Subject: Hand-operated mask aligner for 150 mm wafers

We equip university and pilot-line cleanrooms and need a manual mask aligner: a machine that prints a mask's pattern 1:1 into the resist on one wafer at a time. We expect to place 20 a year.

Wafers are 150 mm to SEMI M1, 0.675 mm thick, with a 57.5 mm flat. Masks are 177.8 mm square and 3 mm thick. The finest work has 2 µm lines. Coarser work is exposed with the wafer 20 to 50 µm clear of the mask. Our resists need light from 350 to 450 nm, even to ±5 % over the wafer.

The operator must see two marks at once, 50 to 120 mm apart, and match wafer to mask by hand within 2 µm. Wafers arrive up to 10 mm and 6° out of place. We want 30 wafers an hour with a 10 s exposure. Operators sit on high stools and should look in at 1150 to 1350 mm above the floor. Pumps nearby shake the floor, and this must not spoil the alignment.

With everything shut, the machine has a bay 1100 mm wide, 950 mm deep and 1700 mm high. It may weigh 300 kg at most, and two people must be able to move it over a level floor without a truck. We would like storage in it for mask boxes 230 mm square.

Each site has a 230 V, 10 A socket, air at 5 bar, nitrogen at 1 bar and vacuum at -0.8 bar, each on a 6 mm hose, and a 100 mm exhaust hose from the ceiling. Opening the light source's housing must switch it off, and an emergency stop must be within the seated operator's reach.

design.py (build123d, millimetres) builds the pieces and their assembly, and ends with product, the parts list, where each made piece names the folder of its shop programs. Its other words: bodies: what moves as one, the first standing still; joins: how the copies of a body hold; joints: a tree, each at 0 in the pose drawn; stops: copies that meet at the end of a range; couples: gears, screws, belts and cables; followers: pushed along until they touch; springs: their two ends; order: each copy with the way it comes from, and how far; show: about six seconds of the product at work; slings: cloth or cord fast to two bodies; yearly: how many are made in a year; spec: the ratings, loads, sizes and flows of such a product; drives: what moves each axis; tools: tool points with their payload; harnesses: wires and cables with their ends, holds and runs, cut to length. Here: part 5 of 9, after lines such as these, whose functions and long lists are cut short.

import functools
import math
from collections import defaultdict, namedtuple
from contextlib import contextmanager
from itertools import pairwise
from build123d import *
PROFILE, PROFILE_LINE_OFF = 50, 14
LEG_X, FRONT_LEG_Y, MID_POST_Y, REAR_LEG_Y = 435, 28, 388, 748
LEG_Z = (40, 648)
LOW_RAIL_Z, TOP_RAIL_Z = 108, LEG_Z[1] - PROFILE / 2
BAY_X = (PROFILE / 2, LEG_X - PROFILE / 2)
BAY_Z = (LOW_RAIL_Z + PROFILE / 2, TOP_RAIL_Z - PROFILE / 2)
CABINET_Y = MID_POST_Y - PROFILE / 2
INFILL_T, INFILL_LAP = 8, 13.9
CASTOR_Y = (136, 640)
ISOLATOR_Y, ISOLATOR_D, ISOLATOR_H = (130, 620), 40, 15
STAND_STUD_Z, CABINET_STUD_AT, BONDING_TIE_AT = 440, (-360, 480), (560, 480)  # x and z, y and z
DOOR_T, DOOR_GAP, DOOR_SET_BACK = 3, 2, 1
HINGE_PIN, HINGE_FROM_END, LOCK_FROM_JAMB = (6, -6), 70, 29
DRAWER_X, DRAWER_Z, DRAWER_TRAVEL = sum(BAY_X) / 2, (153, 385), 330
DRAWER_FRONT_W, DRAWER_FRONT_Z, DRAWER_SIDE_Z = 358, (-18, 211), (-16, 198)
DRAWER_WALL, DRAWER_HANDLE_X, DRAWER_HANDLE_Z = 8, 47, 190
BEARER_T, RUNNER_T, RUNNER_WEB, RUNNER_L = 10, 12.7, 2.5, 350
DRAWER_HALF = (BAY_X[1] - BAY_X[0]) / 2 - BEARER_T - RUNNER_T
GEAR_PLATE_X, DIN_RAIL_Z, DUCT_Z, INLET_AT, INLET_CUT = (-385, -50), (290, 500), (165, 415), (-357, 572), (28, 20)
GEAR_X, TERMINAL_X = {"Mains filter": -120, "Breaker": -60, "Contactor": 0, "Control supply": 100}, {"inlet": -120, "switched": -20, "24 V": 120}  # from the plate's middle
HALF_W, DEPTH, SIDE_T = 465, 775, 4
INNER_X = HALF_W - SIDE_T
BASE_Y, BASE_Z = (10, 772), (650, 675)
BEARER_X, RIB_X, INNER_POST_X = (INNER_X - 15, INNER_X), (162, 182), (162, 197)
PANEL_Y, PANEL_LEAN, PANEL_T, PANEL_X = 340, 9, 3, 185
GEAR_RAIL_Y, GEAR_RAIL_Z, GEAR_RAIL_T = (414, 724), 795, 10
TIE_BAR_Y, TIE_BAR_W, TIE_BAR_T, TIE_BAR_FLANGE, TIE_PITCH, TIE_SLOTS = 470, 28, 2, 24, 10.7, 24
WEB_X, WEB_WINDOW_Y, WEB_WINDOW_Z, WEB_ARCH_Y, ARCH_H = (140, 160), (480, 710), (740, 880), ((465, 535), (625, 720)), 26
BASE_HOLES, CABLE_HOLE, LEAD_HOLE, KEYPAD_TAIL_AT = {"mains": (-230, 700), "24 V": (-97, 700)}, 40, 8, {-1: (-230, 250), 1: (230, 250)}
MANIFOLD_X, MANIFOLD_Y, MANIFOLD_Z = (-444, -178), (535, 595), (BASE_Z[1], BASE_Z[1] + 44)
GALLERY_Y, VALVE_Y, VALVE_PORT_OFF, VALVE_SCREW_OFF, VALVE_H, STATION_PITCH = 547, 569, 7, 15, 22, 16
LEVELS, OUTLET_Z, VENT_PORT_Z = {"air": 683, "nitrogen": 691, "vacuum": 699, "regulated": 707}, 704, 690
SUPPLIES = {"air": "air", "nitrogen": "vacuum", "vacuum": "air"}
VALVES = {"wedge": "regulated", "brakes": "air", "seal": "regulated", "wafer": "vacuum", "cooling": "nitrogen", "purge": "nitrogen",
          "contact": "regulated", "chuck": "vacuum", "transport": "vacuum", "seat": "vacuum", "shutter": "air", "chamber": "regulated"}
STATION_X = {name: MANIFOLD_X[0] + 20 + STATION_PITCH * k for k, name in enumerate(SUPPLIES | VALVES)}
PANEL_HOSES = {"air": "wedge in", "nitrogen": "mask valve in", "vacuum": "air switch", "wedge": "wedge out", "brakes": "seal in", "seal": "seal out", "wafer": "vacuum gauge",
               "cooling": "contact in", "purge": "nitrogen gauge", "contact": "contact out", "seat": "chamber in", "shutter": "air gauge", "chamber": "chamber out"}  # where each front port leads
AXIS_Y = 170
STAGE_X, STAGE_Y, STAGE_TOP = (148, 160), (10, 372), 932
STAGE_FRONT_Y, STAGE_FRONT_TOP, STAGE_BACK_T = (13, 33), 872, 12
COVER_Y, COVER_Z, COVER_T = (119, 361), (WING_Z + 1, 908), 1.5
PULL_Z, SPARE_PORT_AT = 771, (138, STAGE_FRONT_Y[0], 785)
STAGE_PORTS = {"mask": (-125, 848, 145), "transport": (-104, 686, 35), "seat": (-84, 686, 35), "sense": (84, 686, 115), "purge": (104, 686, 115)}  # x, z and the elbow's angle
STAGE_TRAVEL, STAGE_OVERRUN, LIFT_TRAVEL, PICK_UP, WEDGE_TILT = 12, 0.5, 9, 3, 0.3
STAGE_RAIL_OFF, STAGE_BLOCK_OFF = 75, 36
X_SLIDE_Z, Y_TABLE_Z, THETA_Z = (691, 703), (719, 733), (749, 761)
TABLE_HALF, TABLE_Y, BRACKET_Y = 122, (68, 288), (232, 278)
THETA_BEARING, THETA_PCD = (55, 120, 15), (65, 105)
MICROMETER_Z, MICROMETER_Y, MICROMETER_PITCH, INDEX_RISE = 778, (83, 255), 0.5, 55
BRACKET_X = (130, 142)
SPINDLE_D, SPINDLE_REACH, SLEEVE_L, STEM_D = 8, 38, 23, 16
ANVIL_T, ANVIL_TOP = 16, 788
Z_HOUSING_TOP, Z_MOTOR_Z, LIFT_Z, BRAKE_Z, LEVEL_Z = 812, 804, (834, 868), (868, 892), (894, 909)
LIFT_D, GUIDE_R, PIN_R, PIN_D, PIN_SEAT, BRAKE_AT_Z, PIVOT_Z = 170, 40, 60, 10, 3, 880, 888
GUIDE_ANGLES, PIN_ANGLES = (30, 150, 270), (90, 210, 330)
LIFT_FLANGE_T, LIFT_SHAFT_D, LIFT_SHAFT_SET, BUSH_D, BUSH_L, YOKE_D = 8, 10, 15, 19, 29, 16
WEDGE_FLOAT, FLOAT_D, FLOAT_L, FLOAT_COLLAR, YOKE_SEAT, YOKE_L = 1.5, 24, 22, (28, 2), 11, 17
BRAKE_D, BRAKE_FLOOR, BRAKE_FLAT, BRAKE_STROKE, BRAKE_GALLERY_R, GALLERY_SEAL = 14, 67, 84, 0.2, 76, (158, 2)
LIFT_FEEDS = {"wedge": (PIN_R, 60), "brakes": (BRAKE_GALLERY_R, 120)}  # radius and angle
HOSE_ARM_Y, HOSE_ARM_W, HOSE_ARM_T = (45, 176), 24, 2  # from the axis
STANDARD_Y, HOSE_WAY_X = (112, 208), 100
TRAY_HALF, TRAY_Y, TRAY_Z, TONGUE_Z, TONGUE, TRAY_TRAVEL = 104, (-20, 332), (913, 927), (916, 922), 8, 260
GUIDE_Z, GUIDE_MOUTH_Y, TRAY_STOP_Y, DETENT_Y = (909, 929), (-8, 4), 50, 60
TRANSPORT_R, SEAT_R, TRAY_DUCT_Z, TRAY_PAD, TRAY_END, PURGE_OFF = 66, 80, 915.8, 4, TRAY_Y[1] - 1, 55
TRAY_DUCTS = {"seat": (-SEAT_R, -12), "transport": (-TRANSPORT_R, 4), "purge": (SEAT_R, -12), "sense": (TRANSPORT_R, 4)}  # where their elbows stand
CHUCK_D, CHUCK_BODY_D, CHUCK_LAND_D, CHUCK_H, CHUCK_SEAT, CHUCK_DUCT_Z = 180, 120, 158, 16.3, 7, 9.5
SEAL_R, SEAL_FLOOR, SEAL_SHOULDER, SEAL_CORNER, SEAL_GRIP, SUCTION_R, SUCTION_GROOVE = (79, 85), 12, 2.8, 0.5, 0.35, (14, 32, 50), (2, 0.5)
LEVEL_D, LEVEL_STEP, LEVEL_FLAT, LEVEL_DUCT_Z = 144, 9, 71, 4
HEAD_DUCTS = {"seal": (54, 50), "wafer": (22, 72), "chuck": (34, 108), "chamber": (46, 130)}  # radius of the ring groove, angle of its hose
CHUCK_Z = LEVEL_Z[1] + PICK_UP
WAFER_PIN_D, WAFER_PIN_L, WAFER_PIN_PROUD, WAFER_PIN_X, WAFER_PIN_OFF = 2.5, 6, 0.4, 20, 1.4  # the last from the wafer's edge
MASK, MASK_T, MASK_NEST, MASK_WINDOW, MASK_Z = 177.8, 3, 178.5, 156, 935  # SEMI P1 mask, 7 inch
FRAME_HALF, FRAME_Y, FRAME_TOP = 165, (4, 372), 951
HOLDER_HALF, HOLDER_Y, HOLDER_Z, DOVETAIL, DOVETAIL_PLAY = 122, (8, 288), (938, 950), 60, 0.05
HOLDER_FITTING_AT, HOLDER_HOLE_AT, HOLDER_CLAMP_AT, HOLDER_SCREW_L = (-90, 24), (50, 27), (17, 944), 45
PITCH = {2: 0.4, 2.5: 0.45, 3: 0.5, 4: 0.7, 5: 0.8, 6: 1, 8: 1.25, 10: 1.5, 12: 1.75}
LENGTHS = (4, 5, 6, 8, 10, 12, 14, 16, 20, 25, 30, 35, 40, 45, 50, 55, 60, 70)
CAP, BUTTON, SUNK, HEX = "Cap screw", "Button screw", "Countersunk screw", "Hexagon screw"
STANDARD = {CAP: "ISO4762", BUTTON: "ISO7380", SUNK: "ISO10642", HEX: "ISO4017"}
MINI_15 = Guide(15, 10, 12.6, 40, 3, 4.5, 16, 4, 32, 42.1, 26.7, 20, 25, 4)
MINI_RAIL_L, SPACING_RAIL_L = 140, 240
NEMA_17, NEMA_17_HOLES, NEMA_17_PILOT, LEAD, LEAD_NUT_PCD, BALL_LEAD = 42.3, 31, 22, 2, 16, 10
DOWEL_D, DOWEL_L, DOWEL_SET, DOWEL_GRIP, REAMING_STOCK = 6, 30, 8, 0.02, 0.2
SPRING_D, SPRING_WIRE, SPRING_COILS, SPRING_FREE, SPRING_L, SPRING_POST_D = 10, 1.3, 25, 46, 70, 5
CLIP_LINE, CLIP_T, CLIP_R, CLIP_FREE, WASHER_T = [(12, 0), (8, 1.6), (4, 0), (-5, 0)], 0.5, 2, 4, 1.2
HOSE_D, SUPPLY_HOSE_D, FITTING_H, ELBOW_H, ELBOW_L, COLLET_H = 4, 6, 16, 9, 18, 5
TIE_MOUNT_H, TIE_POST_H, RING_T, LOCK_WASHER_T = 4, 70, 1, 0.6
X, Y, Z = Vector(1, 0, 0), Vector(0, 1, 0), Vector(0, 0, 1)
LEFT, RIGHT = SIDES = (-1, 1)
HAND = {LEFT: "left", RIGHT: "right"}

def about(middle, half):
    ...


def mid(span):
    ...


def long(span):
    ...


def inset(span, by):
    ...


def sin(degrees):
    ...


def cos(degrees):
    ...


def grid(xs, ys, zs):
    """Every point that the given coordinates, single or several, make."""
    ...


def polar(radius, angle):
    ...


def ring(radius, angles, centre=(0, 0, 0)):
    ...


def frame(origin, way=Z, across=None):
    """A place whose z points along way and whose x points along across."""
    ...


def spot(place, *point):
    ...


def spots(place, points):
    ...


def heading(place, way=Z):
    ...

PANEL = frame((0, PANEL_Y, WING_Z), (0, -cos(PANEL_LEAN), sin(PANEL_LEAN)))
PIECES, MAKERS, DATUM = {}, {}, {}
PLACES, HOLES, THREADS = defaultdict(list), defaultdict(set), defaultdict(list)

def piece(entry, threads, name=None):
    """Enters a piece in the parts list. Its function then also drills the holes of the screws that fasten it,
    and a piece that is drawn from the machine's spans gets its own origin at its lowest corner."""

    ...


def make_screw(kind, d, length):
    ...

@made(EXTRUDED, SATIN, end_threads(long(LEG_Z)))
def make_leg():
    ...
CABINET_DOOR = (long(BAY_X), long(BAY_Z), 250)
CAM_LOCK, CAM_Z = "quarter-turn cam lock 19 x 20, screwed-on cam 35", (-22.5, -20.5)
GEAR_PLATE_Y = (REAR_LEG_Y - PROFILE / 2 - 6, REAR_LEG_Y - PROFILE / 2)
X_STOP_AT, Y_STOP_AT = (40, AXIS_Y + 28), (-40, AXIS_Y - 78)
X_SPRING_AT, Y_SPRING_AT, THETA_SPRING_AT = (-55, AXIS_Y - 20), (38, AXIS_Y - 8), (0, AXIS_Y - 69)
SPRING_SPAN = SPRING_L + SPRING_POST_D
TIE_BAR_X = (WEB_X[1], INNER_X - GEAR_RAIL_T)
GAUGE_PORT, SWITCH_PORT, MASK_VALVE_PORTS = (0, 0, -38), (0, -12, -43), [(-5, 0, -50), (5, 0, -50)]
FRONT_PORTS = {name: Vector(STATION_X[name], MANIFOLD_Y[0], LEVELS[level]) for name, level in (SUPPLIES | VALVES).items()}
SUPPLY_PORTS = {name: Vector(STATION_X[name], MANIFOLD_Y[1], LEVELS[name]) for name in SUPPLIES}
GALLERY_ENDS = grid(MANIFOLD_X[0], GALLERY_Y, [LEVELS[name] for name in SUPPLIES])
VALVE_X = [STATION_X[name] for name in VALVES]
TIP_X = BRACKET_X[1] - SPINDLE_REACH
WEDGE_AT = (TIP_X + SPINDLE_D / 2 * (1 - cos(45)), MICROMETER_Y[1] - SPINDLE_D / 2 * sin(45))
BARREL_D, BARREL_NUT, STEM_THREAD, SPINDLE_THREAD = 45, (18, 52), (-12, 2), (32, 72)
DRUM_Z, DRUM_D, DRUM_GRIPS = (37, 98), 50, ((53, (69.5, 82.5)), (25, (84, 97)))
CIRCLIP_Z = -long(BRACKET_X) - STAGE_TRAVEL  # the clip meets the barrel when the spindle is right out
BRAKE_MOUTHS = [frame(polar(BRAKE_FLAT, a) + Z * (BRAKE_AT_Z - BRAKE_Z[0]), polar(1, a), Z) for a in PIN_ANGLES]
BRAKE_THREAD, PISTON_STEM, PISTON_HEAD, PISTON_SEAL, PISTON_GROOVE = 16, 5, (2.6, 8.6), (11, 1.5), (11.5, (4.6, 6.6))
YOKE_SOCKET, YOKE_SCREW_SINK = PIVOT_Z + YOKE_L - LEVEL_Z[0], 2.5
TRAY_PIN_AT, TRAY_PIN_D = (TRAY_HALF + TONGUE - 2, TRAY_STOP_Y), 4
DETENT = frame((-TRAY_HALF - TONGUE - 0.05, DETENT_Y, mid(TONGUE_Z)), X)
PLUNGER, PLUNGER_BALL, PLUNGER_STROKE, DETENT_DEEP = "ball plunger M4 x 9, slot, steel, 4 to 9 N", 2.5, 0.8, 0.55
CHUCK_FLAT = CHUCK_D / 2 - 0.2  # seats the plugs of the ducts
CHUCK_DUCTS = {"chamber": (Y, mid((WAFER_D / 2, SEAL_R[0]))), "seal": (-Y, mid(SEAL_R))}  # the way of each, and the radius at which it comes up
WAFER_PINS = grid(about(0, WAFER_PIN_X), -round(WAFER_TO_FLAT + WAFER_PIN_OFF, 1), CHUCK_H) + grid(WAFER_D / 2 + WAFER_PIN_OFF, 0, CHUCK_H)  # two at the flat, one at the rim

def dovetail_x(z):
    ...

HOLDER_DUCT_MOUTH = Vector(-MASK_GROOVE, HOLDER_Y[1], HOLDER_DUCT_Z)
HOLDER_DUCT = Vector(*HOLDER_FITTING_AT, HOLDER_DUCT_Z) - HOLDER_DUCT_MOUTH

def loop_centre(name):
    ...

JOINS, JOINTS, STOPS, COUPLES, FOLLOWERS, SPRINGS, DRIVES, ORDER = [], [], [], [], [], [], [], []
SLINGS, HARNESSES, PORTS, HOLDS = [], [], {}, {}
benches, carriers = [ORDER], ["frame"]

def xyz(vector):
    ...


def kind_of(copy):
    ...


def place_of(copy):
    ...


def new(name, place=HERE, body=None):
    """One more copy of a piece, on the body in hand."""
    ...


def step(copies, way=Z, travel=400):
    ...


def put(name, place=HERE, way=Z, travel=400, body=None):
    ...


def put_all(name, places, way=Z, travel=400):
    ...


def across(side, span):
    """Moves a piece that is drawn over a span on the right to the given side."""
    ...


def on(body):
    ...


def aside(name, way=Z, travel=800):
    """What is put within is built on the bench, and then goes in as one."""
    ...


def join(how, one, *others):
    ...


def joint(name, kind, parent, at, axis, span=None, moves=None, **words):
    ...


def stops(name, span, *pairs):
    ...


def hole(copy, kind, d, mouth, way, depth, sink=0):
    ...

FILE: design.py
def screws(kind, d, points, out, through, into, grip, sink=0, deep=None, travel=None):
    """Screws whose heads look toward out. Each passes grip of the copies in through from its point, less a counterbore of sink,
    and enters a thread that is tapped in into, if given: one and a half diameters, or as far as a thread of the depth deep allows."""
    shank = grip - sink
    length = max(v for v in LENGTHS if v <= shank + deep) if deep else min(v for v in LENGTHS if v >= shank + 1.5 * d)
    name = f"{kind} M{d}x{length}"
    if name not in PIECES:
        piece({"bought": f"{STANDARD[kind]} M{d}x{length}", "finish": "stainless steel"}, (), name)(lambda: make_screw(kind, d, length))
    points = [Vector(p) for p in points]
    for k, point in enumerate(points):
        for n, copy in enumerate([through] if isinstance(through, str) else through):
            hole(copy, "clear" if n else "countersink" if kind == SUNK else "counterbore" if sink else "clear", d, point, -out, grip, 0 if n else sink)
        if not into:
            continue
        nut = into if isinstance(into, str) else into[k]
        run_out = 1.5 * PITCH[d] * ("bought" not in PIECES[kind_of(nut)])
        hole(nut, "tap", d, point - out * grip, -out, max(deep + 0.5, length - shank + run_out) if deep else length - shank + 2 * PITCH[d])
    return put_all(name, [frame(p - out * sink, out) for p in points], out, travel or length + sink + 2)


def screw_in(name, points, out, into, toward=None):
    """Parts that go by their own stud into holes tapped for them."""
    stud = THREADS[name][0]
    length = -min(stud["from"].Z, stud["to"].Z)
    for point in points:
        hole(into, "tap", stud["d"], point, -out, length + 2 * stud["pitch"])
    return put_all(name, [frame(p, out, toward) for p in points], out, length + 2)


def end_on(copy, by, at, out, **words):
    """A harness's end, from a point and a way in the copy's own coordinates."""
    place = place_of(copy)
    return {"on": copy, "by": by, "at": xyz(spot(place, Vector(at))), "out": xyz(heading(place, out)), **words}


def fit_port(port, name, point, out, into, toward=None):
    """A hose fitting or elbow, whose mouth is entered under the name of its port."""
    fitting, = screw_in(name, [point], out, into, toward)
    PORTS[port] = end_on(fitting, "fitting", *(((ELBOW_L, 0, ELBOW_H), X) if name == "Hose elbow" else ((0, 0, FITTING_H), Z)))


def terminal(port, copy, by, at, out, row=None, **words):
    """Where wires end on a copy, in its own coordinates."""
    PORTS[port] = end_on(copy, by, at, out, **({"row": xyz(heading(place_of(copy), row))} if row else {}), **words)


def ring_terminal(port, copy, seat, out, toward):
    PORTS[port] = {"on": copy, "by": "ring M5", "at": xyz(seat), "out": xyz(toward), "row": xyz(out)}


def fit_stud(port, point, out, toward, into, deep, over=0):
    """A screw that clamps a ring terminal on a serrated washer, whose seat may stand over the tapped face."""
    put("Lock washer", frame(point, out), out, 12)
    seat = Vector(point) + out * LOCK_WASHER_T
    screw, = screws(BUTTON, 5, [seat + out * RING_T], out, [], into, RING_T + LOCK_WASHER_T + over, deep=deep)
    ring_terminal(port, screw, seat, out, toward)


def fit_clinch_stud(port, place, t, toward, sheet):
    """A stud pressed flush into a sheet of thickness t, behind which a nut clamps a ring terminal on a serrated washer."""
    behind, inward = place * frame((0, 0, -t), -Z), -heading(place)
    stud = put("Earth stud", place, -inward, 20)
    join("press", sheet, stud)
    put("Lock washer", behind, inward, 12)
    put("Earth nut", behind * Pos(0, 0, LOCK_WASHER_T + RING_T), inward, 12)
    ring_terminal(port, stud, spot(behind, 0, 0, LOCK_WASHER_T), inward, toward)


def guideway(prefix, guide, length, place, offsets, bed, *riders):
    """A rail screwed to its bed, with its two carriages, which face each other, on one body or each on its own."""
    out, count = heading(place), int((length - 10) // guide.pitch) + 1
    rail = put(f"{prefix} rail", place, out, 40)
    holes = grid([(k - (count - 1) / 2) * guide.pitch for k in range(count)], 0, guide.rail_h)
    screws(CAP, guide.screw, spots(place, holes), out, rail, bed, guide.rail_h, guide.sink)
    return [put(f"{prefix} carriage", place * Pos(x, 0, 0) * Rot(0, 0, turn), heading(place, X), round((length + guide.block_l) / 2 - x + 2), rider)
            for x, turn, rider in zip(offsets, (0, 180), riders * 2)]


def onto_carriages(guide, blocks, plate, t, sink, kind=CAP):
    for copy in blocks:
        place = place_of(copy)
        screws(kind, guide.screw, spots(place, grid(about(0, guide.along / 2), about(0, guide.across / 2), guide.height + t)), heading(place), plate, copy, t, sink, guide.deep - 0.5)


def fit_motor(axis, names, place, plate, t, sink=0):
    """A stepper motor screwed to a plate of thickness t; the last of its parts turns."""
    motor, *_, rotor = step([*(new(name, place) for name in names[:-1]), new(names[-1], place, f"{axis} screw")], -heading(place), 150)
    screws(CAP, 3, spots(place, grid(about(0, NEMA_17_HOLES / 2), about(0, NEMA_17_HOLES / 2), t)), heading(place), plate, motor, t, sink, 4)
    return motor, rotor


def fit_lead_nut(name, place, into):
    nut = put(name, place, -heading(place), 15)
    screws(CAP, 3, spots(place, ring(LEAD_NUT_PCD / 2, (45, 135, 225, 315), (0, 0, -3.5))), -heading(place), nut, into, 3.5)
    return nut


def screw_drive(axis, parent, motor, rotor, screw, nut, lead, rated, speed):
    place = place_of(motor)
    joint(f"{axis} screw", "hinge", parent, place.position, heading(place))
    COUPLES.append({"follows": f"{axis} screw", "drive": axis, "ratio": 360 / lead, "between": [screw, nut], "unit": True})
    DRIVES.append({"joint": axis, "by": [motor, rotor], "rated": rated, "peak": 1.5 * rated, "speed": speed, "brake": False})


def fit_stop_pin(point, out, into):
    pin = put("Stop pin", frame(Vector(point) - out * DOWEL_SET, out), out, 40)
    join("press", into, pin)
    return pin


def fit_clip(point, out, toward, into):
    clip = put("Clip", frame(point, out, toward), out, 10)
    screws(BUTTON, 3, [Vector(point) + out * CLIP_T], out, clip, into, CLIP_T)
    return clip


def fit_sensor(place, into):
    sensor = put("Home sensor", place, heading(place), 20)
    screws(CAP, 3, spots(place, grid((-9, 1), 0, 8)), heading(place), sensor, into, 8, 3)
    return sensor


def fit_grommets(points, out, into, name="Grommet"):
    join("press", into, *put_all(name, [frame(p, out) for p in points], out, 30))


def fit_door(name, corner, sizes, jambs, swing, deep, equip=None):
    """A door with its lock, two hinges and what equip fits to it; corner is the foot of the jamb that carries it."""
    width, height, lock_z = sizes
    body, out, along = name.lower(), heading(corner, -Y), heading(corner, X)
    lock = corner * frame((width - LOCK_FROM_JAMB, DOOR_SET_BACK, lock_z), -Y)
    hinges = [corner * Pos(0, 0, z) for z in (HINGE_FROM_END, height - HINGE_FROM_END)]
    pairs = [step([new("Hinge jamb leaf", place), new("Hinge door leaf", place, body)], out, 50) for place in hinges]
    for place, (fixed, _), jamb in zip(hinges, pairs, jambs):
        screws(BUTTON, 5, [spot(place, 3, PROFILE / 2, 0)], along, fixed, jamb, 3, deep=deep, travel=50)
    with on(body):
        with aside(body, out, 100):
            leaf = put(name, corner)
            barrel, plug = step([new("Lock barrel", lock), new("Lock plug", lock, body + " lock")], out)
            put("Lock nut", lock * Pos(0, 0, -DOOR_T - 3), -out)
            if equip:
                equip(leaf)
        for place, (_, moving) in zip(hinges, pairs):
            screws(SUNK, 4, spots(place, grid(25, DOOR_SET_BACK, (-12, 12))), out, leaf, moving, DOOR_T, deep=5)
    with on(body + " lock"):
        benches[-1].append({"put": [new("Lock cam", lock)], "path": [xyz(move) for move in (out * -3, along * -10, out * -40)]})
        screws(BUTTON, 4, [spot(lock, 0, 0, CAM_Z[0])], -out, [], plug, 0, travel=36)
    joint(body + " lock", "hinge", body, lock.position, out, [0, 90], holds_by=[plug, barrel])
    joint(body, "hinge", "frame", spot(corner, *HINGE_PIN, height / 2), -Z, [0, swing], after={body + " lock": 90}, holds_by=list(pairs[0]))


# ---------------------------------------------------------------- Stand


def member(name, start, end, slots_toward, nuts=(), way=Z):
    """A profile with its slot nuts (name, point on the axis, face) slid in and a connector in each end."""
    start, end = Vector(start), Vector(end)
    along = (end - start).normalized()
    with aside(f"{name.lower()} {len(PLACES[name]) + 1}", way, 900):
        bar = put(name, frame(start, along, slots_toward))
        held = [put(nut, frame(Vector(at) + face * (PROFILE / 2), face, along), along, 900) for nut, at, face in sorted(nuts, key=lambda n: Vector(n[1]).dot(along))]
        ends = [put("Profile connector", frame(at, out, slots_toward), out, 30) for at, out in ((start, -along), (end, along))]
    return bar, ends, held


def cross_rail(y, z, nuts=(), way=Z):
    return member("Cross rail", (-BAY_X[1], y, z), (BAY_X[1], y, z), Y, nuts, way)


def post(x, y, slots_toward, nuts, way):
    return member("Post", (x, y, BAY_Z[0]), (x, y, BAY_Z[1]), slots_toward, nuts, way)


def leg(side, y):
    toward = {(LEFT, FRONT_LEG_Y): X, (RIGHT, FRONT_LEG_Y): Y, (RIGHT, REAR_LEG_Y): -X, (LEFT, REAR_LEG_Y): -Y}[side, y]
    return put("Leg", frame((side * LEG_X, y, LEG_Z[0]), Z, toward), Z, 900)


def gear_place(x, z):
    return frame((mid(GEAR_PLATE_X) + x, GEAR_PLATE_Y[0], z), -Y)


def build_switchgear(plate):
    for z, devices in zip(DIN_RAIL_Z, (GEAR_X.items(), [("Terminal block", x) for x in TERMINAL_X.values()])):
        rail = put("Din rail", gear_place(0, z), -Y)
        screws(BUTTON, 4, spots(place_of(rail), grid((-142, 35, 142), 0, 1)), -Y, rail, plate, 1, deep=6)
        for name, x in devices:
            strips = [new(f"{name} terminal", gear_place(x, z) * Rot(0, 0, angle)) for angle in (0, 180) if f"{name} terminal" in PIECES]
            join("clamp", rail, step([new(name, gear_place(x, z)), *strips], X)[0])
    join("glue", plate, *put_all("Wiring duct", [gear_place(0, z) for z in DUCT_Z], -Y))
    fit_stud("plate earth", gear_place(-80, DIN_RAIL_Z[1] - 26).position, -Y, -Z, plate, 7)
    fit_stud("filter earth", spot(place_of("Mains filter-1"), 0, -29, 50), -Y, -Z, "Mains filter-1", 7)
    for name, clamp, x in (("mains riser", "Mains cable clamp", TERMINAL_X["switched"] + 4), ("24 V riser", "Supply cable clamp", TERMINAL_X["24 V"])):
        HOLDS[name] = fit_cable_clamp(clamp, gear_place(x - loop_centre(clamp)[0], BAY_Z[1] - 4).position, -Y, X, plate, 6)
    inlet = put("Mains inlet", frame((INLET_AT[0], REAR_LEG_Y + INFILL_T / 2, INLET_AT[1]), Y, -X), Y)
    screws(BUTTON, 3, spots(place_of(inlet), grid(about(0, 20), 0, 3)), Y, inlet, "Rear infill left-1", 3, deep=INFILL_T)


def equip_cabinet_door(leaf):
    x, z = CABINET_STUD_AT
    fit_clinch_stud("cabinet earth", frame((x, CABINET_Y + DOOR_SET_BACK, z), -Y), DOOR_T, -Z, leaf)


def build_stand():
    hinge_z = (BAY_Z[0] + HINGE_FROM_END, BAY_Z[1] - HINGE_FROM_END)
    plate_x = inset(GEAR_PLATE_X, 25)
    side_ends, bearer_nuts, isolators = {}, {}, {}
    with aside("stand"):
        low, low_ends, _ = cross_rail(MID_POST_Y, LOW_RAIL_Z)
        centre, ends, bearer_nuts[LEFT] = post(0, MID_POST_Y, Y, [("Slot nut", (0, MID_POST_Y, z), X) for z in DRAWER_Z], X)
        top, top_ends, _ = cross_rail(MID_POST_Y, TOP_RAIL_Z, way=X)
        join("clamp", low, ends[0])
        join("clamp", top, ends[1])
        for k, side in enumerate(SIDES):
            x, inward, span = side * LEG_X, X * -side, (FRONT_LEG_Y + PROFILE / 2, REAR_LEG_Y - PROFILE / 2)
            with aside(f"{HAND[side]} stand side", Y):
                low, ends_low, _ = member("Side rail", (x, span[0], LOW_RAIL_Z), (x, span[1], LOW_RAIL_Z), inward, [("Heavy slot nut", (x, y, LOW_RAIL_Z), -Z) for y in CASTOR_Y])
                _, ends, nuts = post(x, MID_POST_Y, inward, [("Slot nut", (x, MID_POST_Y, z), inward) for z in ((*hinge_z, STAND_STUD_Z) if side == LEFT else DRAWER_Z)], Y)
                seats = [("Heavy slot nut", (x, y, TOP_RAIL_Z), Z) for y in ISOLATOR_Y]
                top, ends_top, _ = member("Side rail", (x, span[0], TOP_RAIL_Z), (x, span[1], TOP_RAIL_Z), inward, seats, Y)
                for y, way in ((mid((FRONT_LEG_Y, MID_POST_Y)), -Y), (mid((MID_POST_Y, REAR_LEG_Y)), Y)):
                    infill = put("Side infill", frame((x, y, mid(BAY_Z)), X), way)
                if side == LEFT:
                    HOLDS["bonding tie"] = fit_tie((x + INFILL_T / 2, *BONDING_TIE_AT), X, -Y, infill, 6)
                for y, trail in zip(CASTOR_Y, ((inward + Y).normalized(), -Y)):
                    place = frame((x, y, LOW_RAIL_Z - PROFILE / 2), Z, trail)
                    step([new("Castor fork", place), new("Castor wheel", place)], -Z, 20)  # they swivel and roll once the feet are screwed up
                isolators[side] = put_all("Isolator", grid(x, ISOLATOR_Y, LEG_Z[1]), Z, 20)
            join("clamp", low, ends[0], low_ends[k])
            join("clamp", top, ends[1], top_ends[k])
            side_ends[side] = list(zip(ends_low, ends_top))
            if side == LEFT:
                hinge_nuts, earth_nut = nuts[::2], nuts[1]
            else:
                bearer_nuts[RIGHT] = nuts
        put("Cabinet floor", way=Y)
        with aside("stand back"):
            plate_nuts = lambda z: [("Slot nut", (x, REAR_LEG_Y, z), -Y) for x in plate_x]
            low, low_ends, low_nuts = cross_rail(REAR_LEG_Y, LOW_RAIL_Z, plate_nuts(LOW_RAIL_Z))
            rear_post, ends, _ = post(0, REAR_LEG_Y, -Y, (), X)
            top, top_ends, top_nuts = cross_rail(REAR_LEG_Y, TOP_RAIL_Z, plate_nuts(TOP_RAIL_Z), X)
            join("clamp", low, ends[0])
            join("clamp", top, ends[1])
            for k, side in enumerate(SIDES):
                put(f"Rear infill {HAND[side]}", frame((side * mid(BAY_X), REAR_LEG_Y, mid(BAY_Z)), Y), X * side, 450)
                rear_leg = leg(side, REAR_LEG_Y)
                join("clamp", rear_leg, low_ends[k], top_ends[k], *side_ends[side][1])
            plate = put("Gear plate", way=-Y)
            for z, nuts in ((LOW_RAIL_Z, low_nuts), (TOP_RAIL_Z, top_nuts)):
                screws(BUTTON, 5, grid(plate_x, GEAR_PLATE_Y[0], z), -Y, plate, nuts, long(GEAR_PLATE_Y), deep=8)
            build_switchgear(plate)
        with aside("stand front"):
            _, ends, _ = cross_rail(FRONT_LEG_Y, LOW_RAIL_Z)
            front_legs = [leg(side, FRONT_LEG_Y) for side in SIDES]
            for bar, end, side in zip(front_legs, ends, SIDES):
                join("clamp", bar, end, *side_ends[side][0])
        for k, at in enumerate(grid(about(0, LEG_X), (FRONT_LEG_Y, REAR_LEG_Y), 0)):
            with aside(f"foot {k + 1}", -Z, 40):
                put("Levelling foot", at)
                put("Foot nut", frame(at + Z * LEG_Z[0], -Z))
    drawers = (("lower drawer", DRAWER_Z[0], DRAWER_TRAVEL), ("upper drawer", DRAWER_Z[1], 0))
    for k, drawer in enumerate(drawers):
        fit_runners(*drawer, {side: (bearer_nuts[side][k], rear) for side, rear in zip(SIDES, (rear_post, rear_leg))})
    for drawer in drawers:
        build_drawer(*drawer)
    stud_at = Vector(-BAY_X[1], MID_POST_Y, STAND_STUD_Z)
    put("Large washer", frame(stud_at, X), X, 12)
    fit_stud("stand earth", stud_at + X * WASHER_T, X, Y, earth_nut, 8, WASHER_T)
    fit_door("Cabinet door", Pos(-BAY_X[1], CABINET_Y, BAY_Z[0]), CABINET_DOOR, hinge_nuts, 90, 8, equip_cabinet_door)
    return isolators


DRAWER_Y = CABINET_Y + DOOR_T + DOOR_SET_BACK
RUNNER_HOLES, DRAWER_RAIL_HOLES = (-140, 0, 140), (-140, 140)


def runner_place(side, z, out):
    return frame((DRAWER_X + side * (DRAWER_HALF + RUNNER_T), DRAWER_Y + RUNNER_L / 2 - out, z), X * -side)


def fit_runners(name, z, out, holds):
    for side in SIDES:
        inward, place = X * -side, runner_place(side, z, 0)
        x = place.position.X
        bearer = put("Drawer bearer", frame((x + side * BEARER_T / 2, CABINET_Y, z), Z * -side, inward), inward, 30)
        screws(CAP, 5, [(x, MID_POST_Y, z)], inward, bearer, holds[side][0], BEARER_T, 5.5, 8)
        screws(CAP, 4, [(x, REAR_LEG_Y - 17.5, z)], inward, bearer, holds[side][1], BEARER_T, 5, 16)
        rail = put("Runner cabinet rail", place, inward, 30)
        screws(SUNK, 4, spots(place, grid(RUNNER_HOLES, 0, RUNNER_WEB)), inward, rail, bearer, RUNNER_WEB, deep=BEARER_T)
        put("Runner middle rail", runner_place(side, z, out / 2), -Y, body=f"{name} {HAND[side]} runner")


def build_drawer(name, z, out):
    place = Pos(DRAWER_X, DRAWER_Y - out, z)
    wall_x, corner_z = DRAWER_HALF - DRAWER_WALL / 2, inset(DRAWER_SIDE_Z, 8)
    with aside(name, -Y), on(name):
        back = put("Drawer back", place)
        walls = [put("Drawer side", place * frame((side * wall_x, RUNNER_L / 2, mid(DRAWER_SIDE_Z)), Y * -side, X * side), -Y) for side in SIDES]
        put("Drawer floor", place, -Y)
        front = put("Drawer front", place, -Y)
        for side, wall in zip(SIDES, walls):
            screws(SUNK, 3, spots(place, grid(side * wall_x, -DOOR_T, corner_z)), -Y, front, wall, DOOR_T)
            screws(BUTTON, 3, spots(place, grid(side * wall_x, RUNNER_L + DOOR_T, corner_z)), Y, back, wall, DOOR_T)
            rail = put("Runner drawer rail", runner_place(side, z, out), X * side)
            screws(SUNK, 4, spots(place_of(rail), grid(DRAWER_RAIL_HOLES, 0, RUNNER_T - RUNNER_WEB)), X * side, rail, wall, RUNNER_WEB, deep=6)
        grip = place * Pos(0, -DOOR_T, DRAWER_HANDLE_Z)
        *posts, _ = step([new("Handle end post", grip * Pos(-DRAWER_HANDLE_X, 0, 0)), new("Handle post", grip * Pos(DRAWER_HANDLE_X, 0, 0)), new("Handle bar", grip)], -Y)
        screws(BUTTON, 4, spots(grip, grid(about(0, DRAWER_HANDLE_X), DOOR_T, 0)), Y, front, posts, DOOR_T, deep=10)
    span = [-out / 2, (DRAWER_TRAVEL - out) / 2]
    joint(f"{name} left runner", "slide", "frame", runner_place(LEFT, z, out / 4).position, -Y, span)
    joint(f"{name} right runner", "slide", "frame", runner_place(RIGHT, z, out / 4).position, -Y, span, after={f"{name} left runner": span[1]})
    joint(name, "slide", f"{name} left runner", runner_place(LEFT, z, out * 3 / 4).position, -Y, span)  # it rides on both runners, which move together


# ---------------------------------------------------------------- Base and stage


def from_below(d, points, into, base="Base plate-1"):
    screws(CAP, d, [(x, y, BASE_Z[0]) for x, y in points], -Z, base, into, long(BASE_Z), d + 2)


def build_base(isolators):
    with aside("base"):
        base = put("Base plate")
        for side in SIDES:
            from_below(8, [(side * mid(WEB_X), y) for y in (440, 590, 745)], put("Web", across(side, WEB_X)))
            wall = put(f"Stage side {HAND[side]}")
            from_below(6, [(side * mid(STAGE_X), y) for y in (50, 110, 356)], wall)
            from_below(5, [(side * mid(RIB_X), y) for y in (70, 290)], put("Wing rib", across(side, RIB_X), X * side))
            from_below(5, [(side * mid(INNER_POST_X), y) for y in (352, 388)], put(f"Inner post {HAND[side]}", way=X * side))
        from_below(5, [(x, STAGE_Y[1] - STAGE_BACK_T / 2) for x in about(0, 40)], put("Stage back"))
        fit_grommets([(*at, BASE_Z[1]) for at in BASE_HOLES.values()], Z, base)
    for side in SIDES:
        screws(CAP, 8, grid(side * LEG_X, ISOLATOR_Y, BASE_Z[1]), Z, base, isolators[side], BASE_Z[1] - LEG_Z[1] - ISOLATOR_H, deep=8)
    return base


def build_stage_front():
    with aside("stage front", -Y):
        front = put("Stage front")
        screws(CAP, 4, grid(about(0, 38), STAGE_FRONT_Y[1], PULL_Z), Y, front, put("Stage pull", way=-Y), long(STAGE_FRONT_Y), 12)
        for name, (x, z, angle) in STAGE_PORTS.items():
            fit_port(f"{name} outside", "Hose elbow", (x, STAGE_FRONT_Y[0], z), -Y, front, Vector(cos(angle), 0, sin(angle)))
            fit_port(f"{name} inside", "Hose elbow" if name == "mask" else "Hose fitting", (x, STAGE_FRONT_Y[1], z), Y, front, -Z)
        screw_in("Port plug", [SPARE_PORT_AT], -Y, front)
    for side in SIDES:
        screws(CAP, 5, grid(side * STAGE_X[1], mid(STAGE_FRONT_Y), (769, 858)), X * side, f"Stage side {HAND[side]}-1", front, long(STAGE_X), 5)


def build_manifold(base):
    back, top = MANIFOLD_Y[1], MANIFOLD_Z[1]
    with aside("manifold"):
        manifold = put("Manifold")
        for name in SUPPLIES:
            fit_port(f"{name} supply", "Supply fitting", SUPPLY_PORTS[name], Y, manifold)
        for name, x in zip(VALVES, VALVE_X):
            valve = put("Solenoid valve", frame((x, VALVE_Y, top), Z, Y))
            screws(CAP, 3, grid(x, about(VALVE_Y, VALVE_SCREW_OFF), top + VALVE_H), Z, valve, manifold, VALVE_H, 2)
            fitting, toward = ("Throttle fitting", Z) if name == "shutter" else ("Hose fitting", None)
            fit_port(f"{name} valve", fitting, (x, back, OUTLET_Z), Y, manifold, toward)
        fit_port("wafer vent", "Hose fitting", (STATION_X["wafer"], back, VENT_PORT_Z), Y, manifold)
        for name, port in FRONT_PORTS.items():
            fit_port(f"{name} front", "Hose fitting" if name in PANEL_HOSES else "Port plug", port, -Y, manifold)
        screw_in("Port plug", GALLERY_ENDS, -X, manifold)
    screws(CAP, 5, grid(inset(MANIFOLD_X, 8), back - 15, top), Z, manifold, base, long(MANIFOLD_Z), 18)


def fit_micrometer(name, parent, origin, out):
    place, span = frame(origin, out, rising(-Y, INDEX_RISE).cross(out)), about(0, 360 * STAGE_TRAVEL / MICROMETER_PITCH)
    with on(parent):
        put("Micrometer sleeve", place, out)
        barrel = put("Micrometer barrel", place, out)
    with on(name):
        with aside(name, out, 120):
            spindle, drum = put("Micrometer spindle", place), put("Micrometer drum", place, out)
            join("press", drum, spindle, put("Drum cap", place * Pos(0, 0, DRUM_Z[1]), out, 10))
        clip = put("Circlip", frame(spot(place, 0, 0, CIRCLIP_Z - 0.7), out, -Z), Z, 20)
        join("snap", spindle, clip)
    joint(name, "screw", parent, spot(place, 0, 0, mid(BARREL_NUT)), -out, span, pitch=MICROMETER_PITCH)
    stops(name, span, (clip, barrel), (drum, barrel))
    return spindle


def fit_spring(fixed_body, fixed_at, moving_body, way):
    start = Vector(fixed_at) + way * (SPRING_POST_D / 2)
    spring = put("Return spring", frame(start, way), Z, 20, fixed_body)
    SPRINGS.append({"copy": spring, "from": [fixed_body, xyz(start)], "to": [moving_body, xyz(start + way * SPRING_L)]})


def theta_at(feed):
    """The chuck's angle when the theta spindle is screwed in by this much."""
    reach, arm = TIP_X + SPINDLE_D / 2, MICROMETER_Y[1] - AXIS_Y
    return round(math.degrees(math.acos(reach / math.hypot(reach - feed, arm)) - math.atan2(arm, reach - feed)), 2)


def build_slides(base):
    centre, travel, blocks = Vector(0, AXIS_Y, 0), about(0, STAGE_TRAVEL + STAGE_OVERRUN), about(0, STAGE_BLOCK_OFF)
    under = lambda d, points, plate, z, into: screws(CAP, d, [(x, y, z[0]) for x, y in points], -Z, plate, into, long(z), d + 0.5)
    x_blocks = [b for y in about(AXIS_Y, STAGE_RAIL_OFF) for b in guideway("Mini", MINI_15, MINI_RAIL_L, frame((0, y, BASE_Z[1])), blocks, base, "stage x")]
    x_pin = fit_stop_pin((*X_STOP_AT, BASE_Z[1]), Z, base)
    screw_in("Spring post", [(*X_SPRING_AT, BASE_Z[1])], Z, base)
    fit_spring("frame", (*X_SPRING_AT, BASE_Z[1] + 8), "stage x", X)
    with on("stage x"):
        with aside("x slide"):
            slide = put("X slide")
            x_anvil = put("X anvil")
            under(4, [(ANVIL_T / 2 - TABLE_HALF, y) for y in about(MICROMETER_Y[0], 5.5)], slide, X_SLIDE_Z, x_anvil)
            under(5, [(mid(BRACKET_X), y) for y in inset(BRACKET_Y, 10)], slide, X_SLIDE_Z, put("Y bracket"))
            screw_in("Spring post", [Vector(*X_SPRING_AT, X_SLIDE_Z[0]) + X * SPRING_SPAN], -Z, slide)
        onto_carriages(MINI_15, x_blocks, slide, long(X_SLIDE_Z), 3.5)
        y_blocks = [b for x in about(0, STAGE_RAIL_OFF) for b in guideway("Mini", MINI_15, MINI_RAIL_L, frame((x, AXIS_Y, X_SLIDE_Z[1]), Z, Y), blocks, slide, "stage y")]
        y_pin = fit_stop_pin((*Y_STOP_AT, X_SLIDE_Z[1]), Z, slide)
        y_anchor = Vector(*Y_SPRING_AT, X_SLIDE_Z[1]) + Y * SPRING_SPAN
        screw_in("Spring post", [y_anchor], Z, slide)
        fit_spring("stage x", y_anchor + Z * 8, "stage y", -Y)
    with on("stage y"):
        with aside("y table"):
            table = put("Y table")
            wedge = put("Y wedge")
            under(5, [(WEDGE_AT[0] - 18, WEDGE_AT[1] + 2), (WEDGE_AT[0] + 2, WEDGE_AT[1] - 16)], table, Y_TABLE_Z, wedge)
            under(5, [(-mid(BRACKET_X), y) for y in inset(BRACKET_Y, 10)], table, Y_TABLE_Z, put("Theta bracket"))
            standards = {side: put("Tray standard", across(side, (TABLE_HALF - 12, TABLE_HALF))) for side in SIDES}
            for side in SIDES:
                under(5, [(side * (TABLE_HALF - 6), y) for y in inset(STANDARD_Y, 12)], table, Y_TABLE_Z, standards[side])
            screw_in("Spring post", [(*Y_SPRING_AT, Y_TABLE_Z[0])], -Z, table)
        onto_carriages(MINI_15, y_blocks, table, long(Y_TABLE_Z), 5.5)
        seat = centre + Z * Y_TABLE_Z[1]
        outer, inner = step([new("Theta outer ring", seat), new("Theta inner ring", seat, "theta")])
        screws(CAP, 5, ring(THETA_PCD[1] / 2, range(0, 360, 45), seat + Z * THETA_BEARING[2]), Z, outer, table, THETA_BEARING[2], 5.5, 7)
        theta_anchor = Vector(*THETA_SPRING_AT, Y_TABLE_Z[1]) + X * SPRING_SPAN
        screw_in("Tall spring post", [theta_anchor], Z, table)
    with on("theta"):
        with aside("theta plate"):
            plate = put("Theta plate", centre + Z * THETA_Z[0])
            theta_anvil = put("Theta anvil")
            under(5, [(ANVIL_T / 2 - TIP_X, y) for y in about(MICROMETER_Y[1], 10)], plate, THETA_Z, theta_anvil)
            screw_in("Spring post", [(*THETA_SPRING_AT, THETA_Z[1])], Z, plate)
        screws(CAP, 5, ring(THETA_PCD[0] / 2, range(0, 360, 45), centre + Z * THETA_Z[1]), Z, plate, inner, THETA_Z[1] - seat.Z - THETA_BEARING[2], 5.5)
    fit_spring("stage y", (theta_anchor.X, theta_anchor.Y, THETA_Z[1] + 8), "theta", -X)
    joint("stage x", "slide", "frame", centre + Z * X_SLIDE_Z[0], X, travel)
    joint("stage y", "slide", "stage x", centre + Z * Y_TABLE_Z[0], Y, travel)
    joint("theta", "hinge", "stage y", seat + Z * 7.5, Z, [theta_at(STAGE_TRAVEL), theta_at(-STAGE_TRAVEL)])
    stops("stage x", travel, (slide, x_pin))
    stops("stage y", travel, (table, y_pin))
    spindles = (fit_micrometer("x micrometer", "frame", (-STAGE_X[1], MICROMETER_Y[0], MICROMETER_Z), -X),
                fit_micrometer("y micrometer", "stage x", (BRACKET_X[1], MICROMETER_Y[1], MICROMETER_Z), X),
                fit_micrometer("theta micrometer", "stage y", (-BRACKET_X[1], MICROMETER_Y[1], MICROMETER_Z), -X))
    for name, anvil, spindle, toward in zip(("stage x", "stage y", "theta"), (x_anvil, wedge, theta_anvil), spindles, (-1, 1, 1)):
        FOLLOWERS.append({"joint": name, "between": [anvil, spindle], "toward": toward})
    return plate, standards


def fit_brake(number, mouth, cylinder):
    name, out = f"brake {number}", heading(mouth)
    tip = mouth * Pos(0, 0, PIN_R + PIN_D / 2 - BRAKE_FLAT)
    with on(name), aside(name, out, 30):
        piston = put("Brake piston", tip)
        put("Piston seal", tip * Pos(0, 0, mid(PISTON_GROOVE[1])), out, 20)
    plug = put("Brake plug", mouth, out, 20)
    joint(name, "slide", "lift", spot(tip, 0, 0, mid(PISTON_HEAD)), out, [0, BRAKE_STROKE])
    stops(name, (0, BRAKE_STROKE), (piston, f"Levelling pin-{number}"), (piston, plug))
    DRIVES.append({"joint": name, "by": [cylinder, piston], "rated": 75, "peak": 90, "speed": 20, "brake": False})


def build_lift(theta_plate):
    axis = lambda z: Vector(0, AXIS_Y, z)
    shaft_top = LIFT_Z[1] + LIFT_TRAVEL
    with on("theta"):
        with aside("lift housing"):
            housing = put("Lift housing", axis(THETA_Z[1]))
            motor, rotor = fit_motor("lift", ("Lift motor", "Lift screw"), frame(axis(Z_MOTOR_Z)), housing, Z_HOUSING_TOP - Z_MOTOR_Z, 3.5)
            shafts = put_all("Lift shaft", ring(GUIDE_R, GUIDE_ANGLES, axis(Z_HOUSING_TOP)))
            join("press", housing, *shafts)
            fit_sensor(frame(axis(Z_HOUSING_TOP) + Y * GUIDE_R), housing)
        screws(CAP, 5, ring(56, (0, 60, 120, 180, 240, 300), axis(THETA_Z[1] + LIFT_FLANGE_T)), Z, housing, theta_plate, LIFT_FLANGE_T)
    with on("lift"):
        with aside("lift body"):
            body = put("Lift body", axis(LIFT_Z[0]))
            bushes = put_all("Ball bush", ring(GUIDE_R, GUIDE_ANGLES, axis(LIFT_Z[0])), -Z)
            join("press", body, *bushes)
            nut = fit_lead_nut("Lift nut", frame(axis(LIFT_Z[0])), body)
            for name, at in LIFT_FEEDS.items():
                fit_port(f"{name} head", "Hose elbow", axis(LIFT_Z[0]) + polar(*at), -Z, body, Y)
            arm = put("Hose arm", axis(LIFT_Z[0]), -Z)
            screws(BUTTON, 4, grid(0, about(AXIS_Y + 70, 8), LIFT_Z[0] - HOSE_ARM_T), -Z, arm, body, HOSE_ARM_T)
            HOLDS["head arm"] = fit_cable_clamp("Hose bundle clamp", (6, AXIS_Y + HOSE_ARM_Y[1] - 8, LIFT_Z[0]), Z, -X, arm, sheet=HOSE_ARM_T)
        for shaft, top in zip(shafts, ring(GUIDE_R, GUIDE_ANGLES, axis(shaft_top))):
            with on("theta"):
                washer = put("Large washer", top)
                screws(BUTTON, 5, [top + Z * WASHER_T], Z, [], shaft, WASHER_T)
        put("Bladder", axis(LIFT_Z[1]))
        put("Gallery seal", axis(LIFT_Z[1] - 0.4 * GALLERY_SEAL[1]))
        sleeve = put("Float sleeve", axis(LIFT_Z[1]), body="wedge float")
        with aside("brake ring"):
            brake = put("Brake ring", axis(BRAKE_Z[0]))
            for k, mouth in enumerate(BRAKE_MOUTHS):
                fit_brake(k + 1, place_of(brake) * mouth, brake)
        screws(CAP, 5, ring(GUIDE_R + 4, range(0, 360, 60), axis(BRAKE_Z[1])), Z, brake, body, long(BRAKE_Z), 12)
    pins = [put("Levelling pin", at, body=f"pin {k + 1}") for k, at in enumerate(ring(PIN_R, PIN_ANGLES, axis(BRAKE_Z[0])))]
    lower, _, upper = step([new("Gimbal yoke", axis(PIVOT_Z), "wedge float"), new("Gimbal cross", axis(PIVOT_Z), "wedge pitch"), new("Gimbal yoke", frame(axis(PIVOT_Z), -Z, Y), "wedge roll")])
    join("glue", sleeve, lower)
    with on("wedge roll"):
        with aside("levelling plate"):
            plate = put("Levelling plate", axis(LEVEL_Z[0]))
            for name, (_, angle) in HEAD_DUCTS.items():
                fit_port(f"{name} head", "Hose fitting", axis(LEVEL_Z[0] + LEVEL_DUCT_Z) + polar(LEVEL_FLAT, angle), polar(1, angle), plate)
        screws(BUTTON, 4, [axis(LEVEL_Z[1])], Z, plate, upper, long(LEVEL_Z) - YOKE_SOCKET, YOKE_SCREW_SINK, 7)
    joint("lift", "slide", "theta", axis(mid(LIFT_Z)), Z, [0, LIFT_TRAVEL])
    stops("lift", (0, LIFT_TRAVEL), (bushes[0], shafts[0]), (body, washer))
    screw_drive("lift", "theta", motor, rotor, rotor, nut, -LEAD, 150, 3)
    joint("wedge float", "slide", "lift", axis(mid(BRAKE_Z)), Z, [0, WEDGE_FLOAT])
    stops("wedge float", (0, WEDGE_FLOAT), (sleeve, body), (sleeve, brake))
    # The pins set the plate's tilt and the brakes lock the pins
    joint("wedge pitch", "hinge", "wedge float", axis(PIVOT_Z), X, about(0, WEDGE_TILT), holds_by="load")
    joint("wedge roll", "hinge", "wedge pitch", axis(PIVOT_Z), Y, about(0, WEDGE_TILT), holds_by="load")
    for k, pin in enumerate(pins):
        joint(f"pin {k + 1}", "slide", "lift", place_of(pin).position + Z * 12, Z, [0, WEDGE_FLOAT], holds_by="load")
    FOLLOWERS.append({"joint": "wedge float", "between": [plate, *pins], "toward": -1})
    return plate

def build_tray(standards, levelling_plate):
    seat, guides = Vector(0, AXIS_Y, CHUCK_Z), {}
    screws(BUTTON, 4, grid((-104, 0, 104), mid(STAGE_FRONT_Y), STAGE_FRONT_TOP + COVER_T), Z, put("Stage apron"), "Stage front-1", COVER_T)
    with on("stage y"):
        for side in SIDES:
            with aside(f"{HAND[side]} tray guide"):
                guides[side] = put(f"Tray guide {HAND[side]}")
                screws(BUTTON, 4, [(side * (TABLE_HALF - 5), GUIDE_MOUTH_Y[0], GUIDE_Z[1])], Z, [], guides[side], 0)  # takes a loading aid
                if side == RIGHT:
                    fit_sensor(frame((TABLE_HALF - 13, TRAY_Y[1], GUIDE_Z[1] - 3.5), Y, -X), guides[side])
            screws(CAP, 4, grid(side * (TABLE_HALF - 6), inset(STANDARD_Y, 12), GUIDE_Z[1]), Z, guides[side], standards[side], long(GUIDE_Z), 4.5)
    with on("tray"), aside("tray", -Y):
        tray = put("Tray")
        screws(SUNK, 4, grid(about(0, 35), TRAY_Y[0] + 10, TRAY_Z[0] - 3), -Z, put("Tray grip", way=-Z), tray, 3)
        for name, (x, y) in TRAY_DUCTS.items():
            fit_port(f"{name} tray", "Hose elbow", (x, y, TRAY_Z[0] - TRAY_PAD), -Z, tray, X if x < 0 else -X)
            screw_in("Duct plug", [(x, TRAY_END, TRAY_DUCT_Z)], Y, tray)
    _, ball = step([new("Plunger body", DETENT, "stage y"), new("Plunger ball", DETENT * Pos(0, 0, DETENT_DEEP - PLUNGER_STROKE), "detent")], -X, 12)
    pin = put("Tray pin", (*TRAY_PIN_AT, GUIDE_Z[1] - 12), body="stage y")
    join("press", guides[RIGHT], pin)
    with on("chuck"):
        with aside("chuck"):
            chuck = put("Chuck", seat)
            for way, _ in CHUCK_DUCTS.values():
                screw_in("Duct plug", [seat + way * CHUCK_FLAT + Z * CHUCK_DUCT_Z], way, chuck)
            join("press", chuck, *put_all("Wafer pin", [seat + at + Z * (WAFER_PIN_PROUD - WAFER_PIN_L) for at in WAFER_PINS]))
            join("press", chuck, put("Lip seal", seat + Z * SEAL_FLOOR))
        join("rests", chuck, put("Wafer", seat + Z * CHUCK_H))
    joint("tray", "slide", "stage y", (0, AXIS_Y, mid(TONGUE_Z)), -Y, [0, TRAY_TRAVEL], holds_by=[ball, tray])
    stops("tray", (0, TRAY_TRAVEL), (tray, pin))
    joint("detent", "slide", "stage y", spot(DETENT, 0, 0, -1), -X, [DETENT_DEEP - PLUNGER_STROKE, DETENT_DEEP])
    joint("chuck", "slide", "tray", seat + Z * CHUCK_SEAT, Z, [0, LIFT_TRAVEL - PICK_UP], lifts_off=True)
    FOLLOWERS.extend({"joint": name, "between": pair, "toward": -1} for name, pair in (("detent", [ball, tray]), ("chuck", [chuck, levelling_plate])))


def close_stage():
    mask_frame = put("Mask frame")
    for side in SIDES:
        screws(CAP, 5, grid(side * mid(STAGE_X), (90, 220, 350), FRAME_TOP), Z, mask_frame, f"Stage side {HAND[side]}-1", FRAME_TOP - STAGE_TOP, 5.5)
    screws(SUNK, 4, grid((-100, 0, 100), STAGE_Y[1] - STAGE_BACK_T / 2, HOLDER_Z[0]), Z, mask_frame, "Stage back-1", HOLDER_Z[0] - STAGE_TOP)
    pins = put_all("Tray pin", grid(about(0, 80), HOLDER_Y[1] + 2, STAGE_TOP))
    join("press", mask_frame, *pins)
    with on("mask holder"), aside("mask holder", -Y):
        holder = put("Mask holder")
        put("Mask", (0, AXIS_Y, MASK_Z), -Z)
        for side in SIDES:
            for x in about(0, 72):
                fit_clip((x, AXIS_Y + side * (MASK_NEST / 2 + 9), MASK_Z), -Z, Y * -side, holder)
        fit_port("mask holder", "Hose elbow", (*HOLDER_FITTING_AT, HOLDER_Z[1]), Z, holder, -X)
        screw_in("Duct plug", [HOLDER_DUCT_MOUTH], -HOLDER_DUCT.normalized(), holder)
    tip_x, clamps = dovetail_x(HOLDER_CLAMP_AT[1]) + 0.6, {f"{HAND[side]} holder clamp": X * side for side in SIDES}
    for name, out in clamps.items():
        tip = Vector(0, *HOLDER_CLAMP_AT) + out * tip_x
        clamp = put("Holder screw", frame(tip, out), out, 60, name)
        joint(name, "screw", "frame", tip + out * 8, out, [0, 360 * math.ceil(HOLDER_SCREW_L / PITCH[5])], pitch=PITCH[5], comes_out=True)  # once off its thread it is drawn out
    joint("mask holder", "slide", "frame", (0, AXIS_Y, mid(HOLDER_Z)), -Y, [0, long(HOLDER_Y)], comes_out=True, after=dict.fromkeys(clamps, 720), holds_by=[clamp, holder])  # both screws hold it
    stops("mask holder", (0,), (holder, pins[0]))


# ---------------------------------------------------------------- Console


def build_console_side(side, base):
    out, x = X * side, side * HALF_W
    rail_x = (INNER_X - GEAR_RAIL_T, INNER_X)
    with aside(f"{HAND[side]} console side", out):
        plate = put(f"Side plate {HAND[side]}")
        fixings = (("Wing bearer", BEARER_X, ((44, 718), (180, 718), (316, 718))), ("Outer post", BEARER_X, ((358, 750), (388, 911))),
                   ("Corner post", BEARER_X, ((762, 893), (762, 700))), ("Gear rail", rail_x, [(y, GEAR_RAIL_Z) for y in (434, 569, 704)]))
        parts = []
        for name, span, points in fixings:
            parts.append(put(name, across(side, span), -out))
            screws(SUNK, 4, [(x, y, z) for y, z in points], out, plate, parts[-1], SIDE_T)
    screws(SUNK, 4, grid(x, [82 + 152 * k for k in range(5)], 659), out, plate, base, SIDE_T)
    return parts[:3]


def fit_tie_bar(side):
    bar, k = put("Tie bar", frame((side * mid(TIE_BAR_X), TIE_BAR_Y, GEAR_RAIL_Z), Y, X), Z), SIDES.index(side) + 1
    for x, out, into in zip(TIE_BAR_X, (X * side, X * -side), (f"Web-{k}", f"Gear rail-{k}")):
        points = [Vector(p) + out * TIE_BAR_T for p in grid(side * x, TIE_BAR_Y - 15, about(GEAR_RAIL_Z, 7))]
        screws(BUTTON, 4, points, out, bar, into, TIE_BAR_T)


def fit_operator(names, place, t, body):
    """A 22 mm operator through a panel of thickness t; the parts after the first move as body."""
    parts = step([new(names[0], place), *(new(name, place, body) for name in names[1:])], heading(place), 60)
    put("Switch ring", place * Pos(0, 0, -t - 6), -heading(place), 43)
    return parts


def panel_port(port, copy, at):
    PORTS[port] = end_on(copy, "fitting", at, -Z)


def fit_gauges(row, columns, names):
    out = heading(PANEL)
    for x, name in zip(columns, names):
        place, kind = PANEL * Pos(x, row, 0), {"air": "Air gauge", "vacuum": "Vacuum gauge", "chamber": "Vacuum gauge"}.get(name, "Gauge")
        case, dial, pointer, window = step([new(f"{kind} {part}", place) for part in ("case", "dial", "pointer", "window")], out, 50)
        join("press", dial, case, pointer)  # the pointer turns with the pressure
        join("press", case, window)
        put("Gauge ring", place * Pos(0, 0, -PANEL_T - 6), -out, 50)
        panel_port(f"{name} gauge", case, GAUGE_PORT)
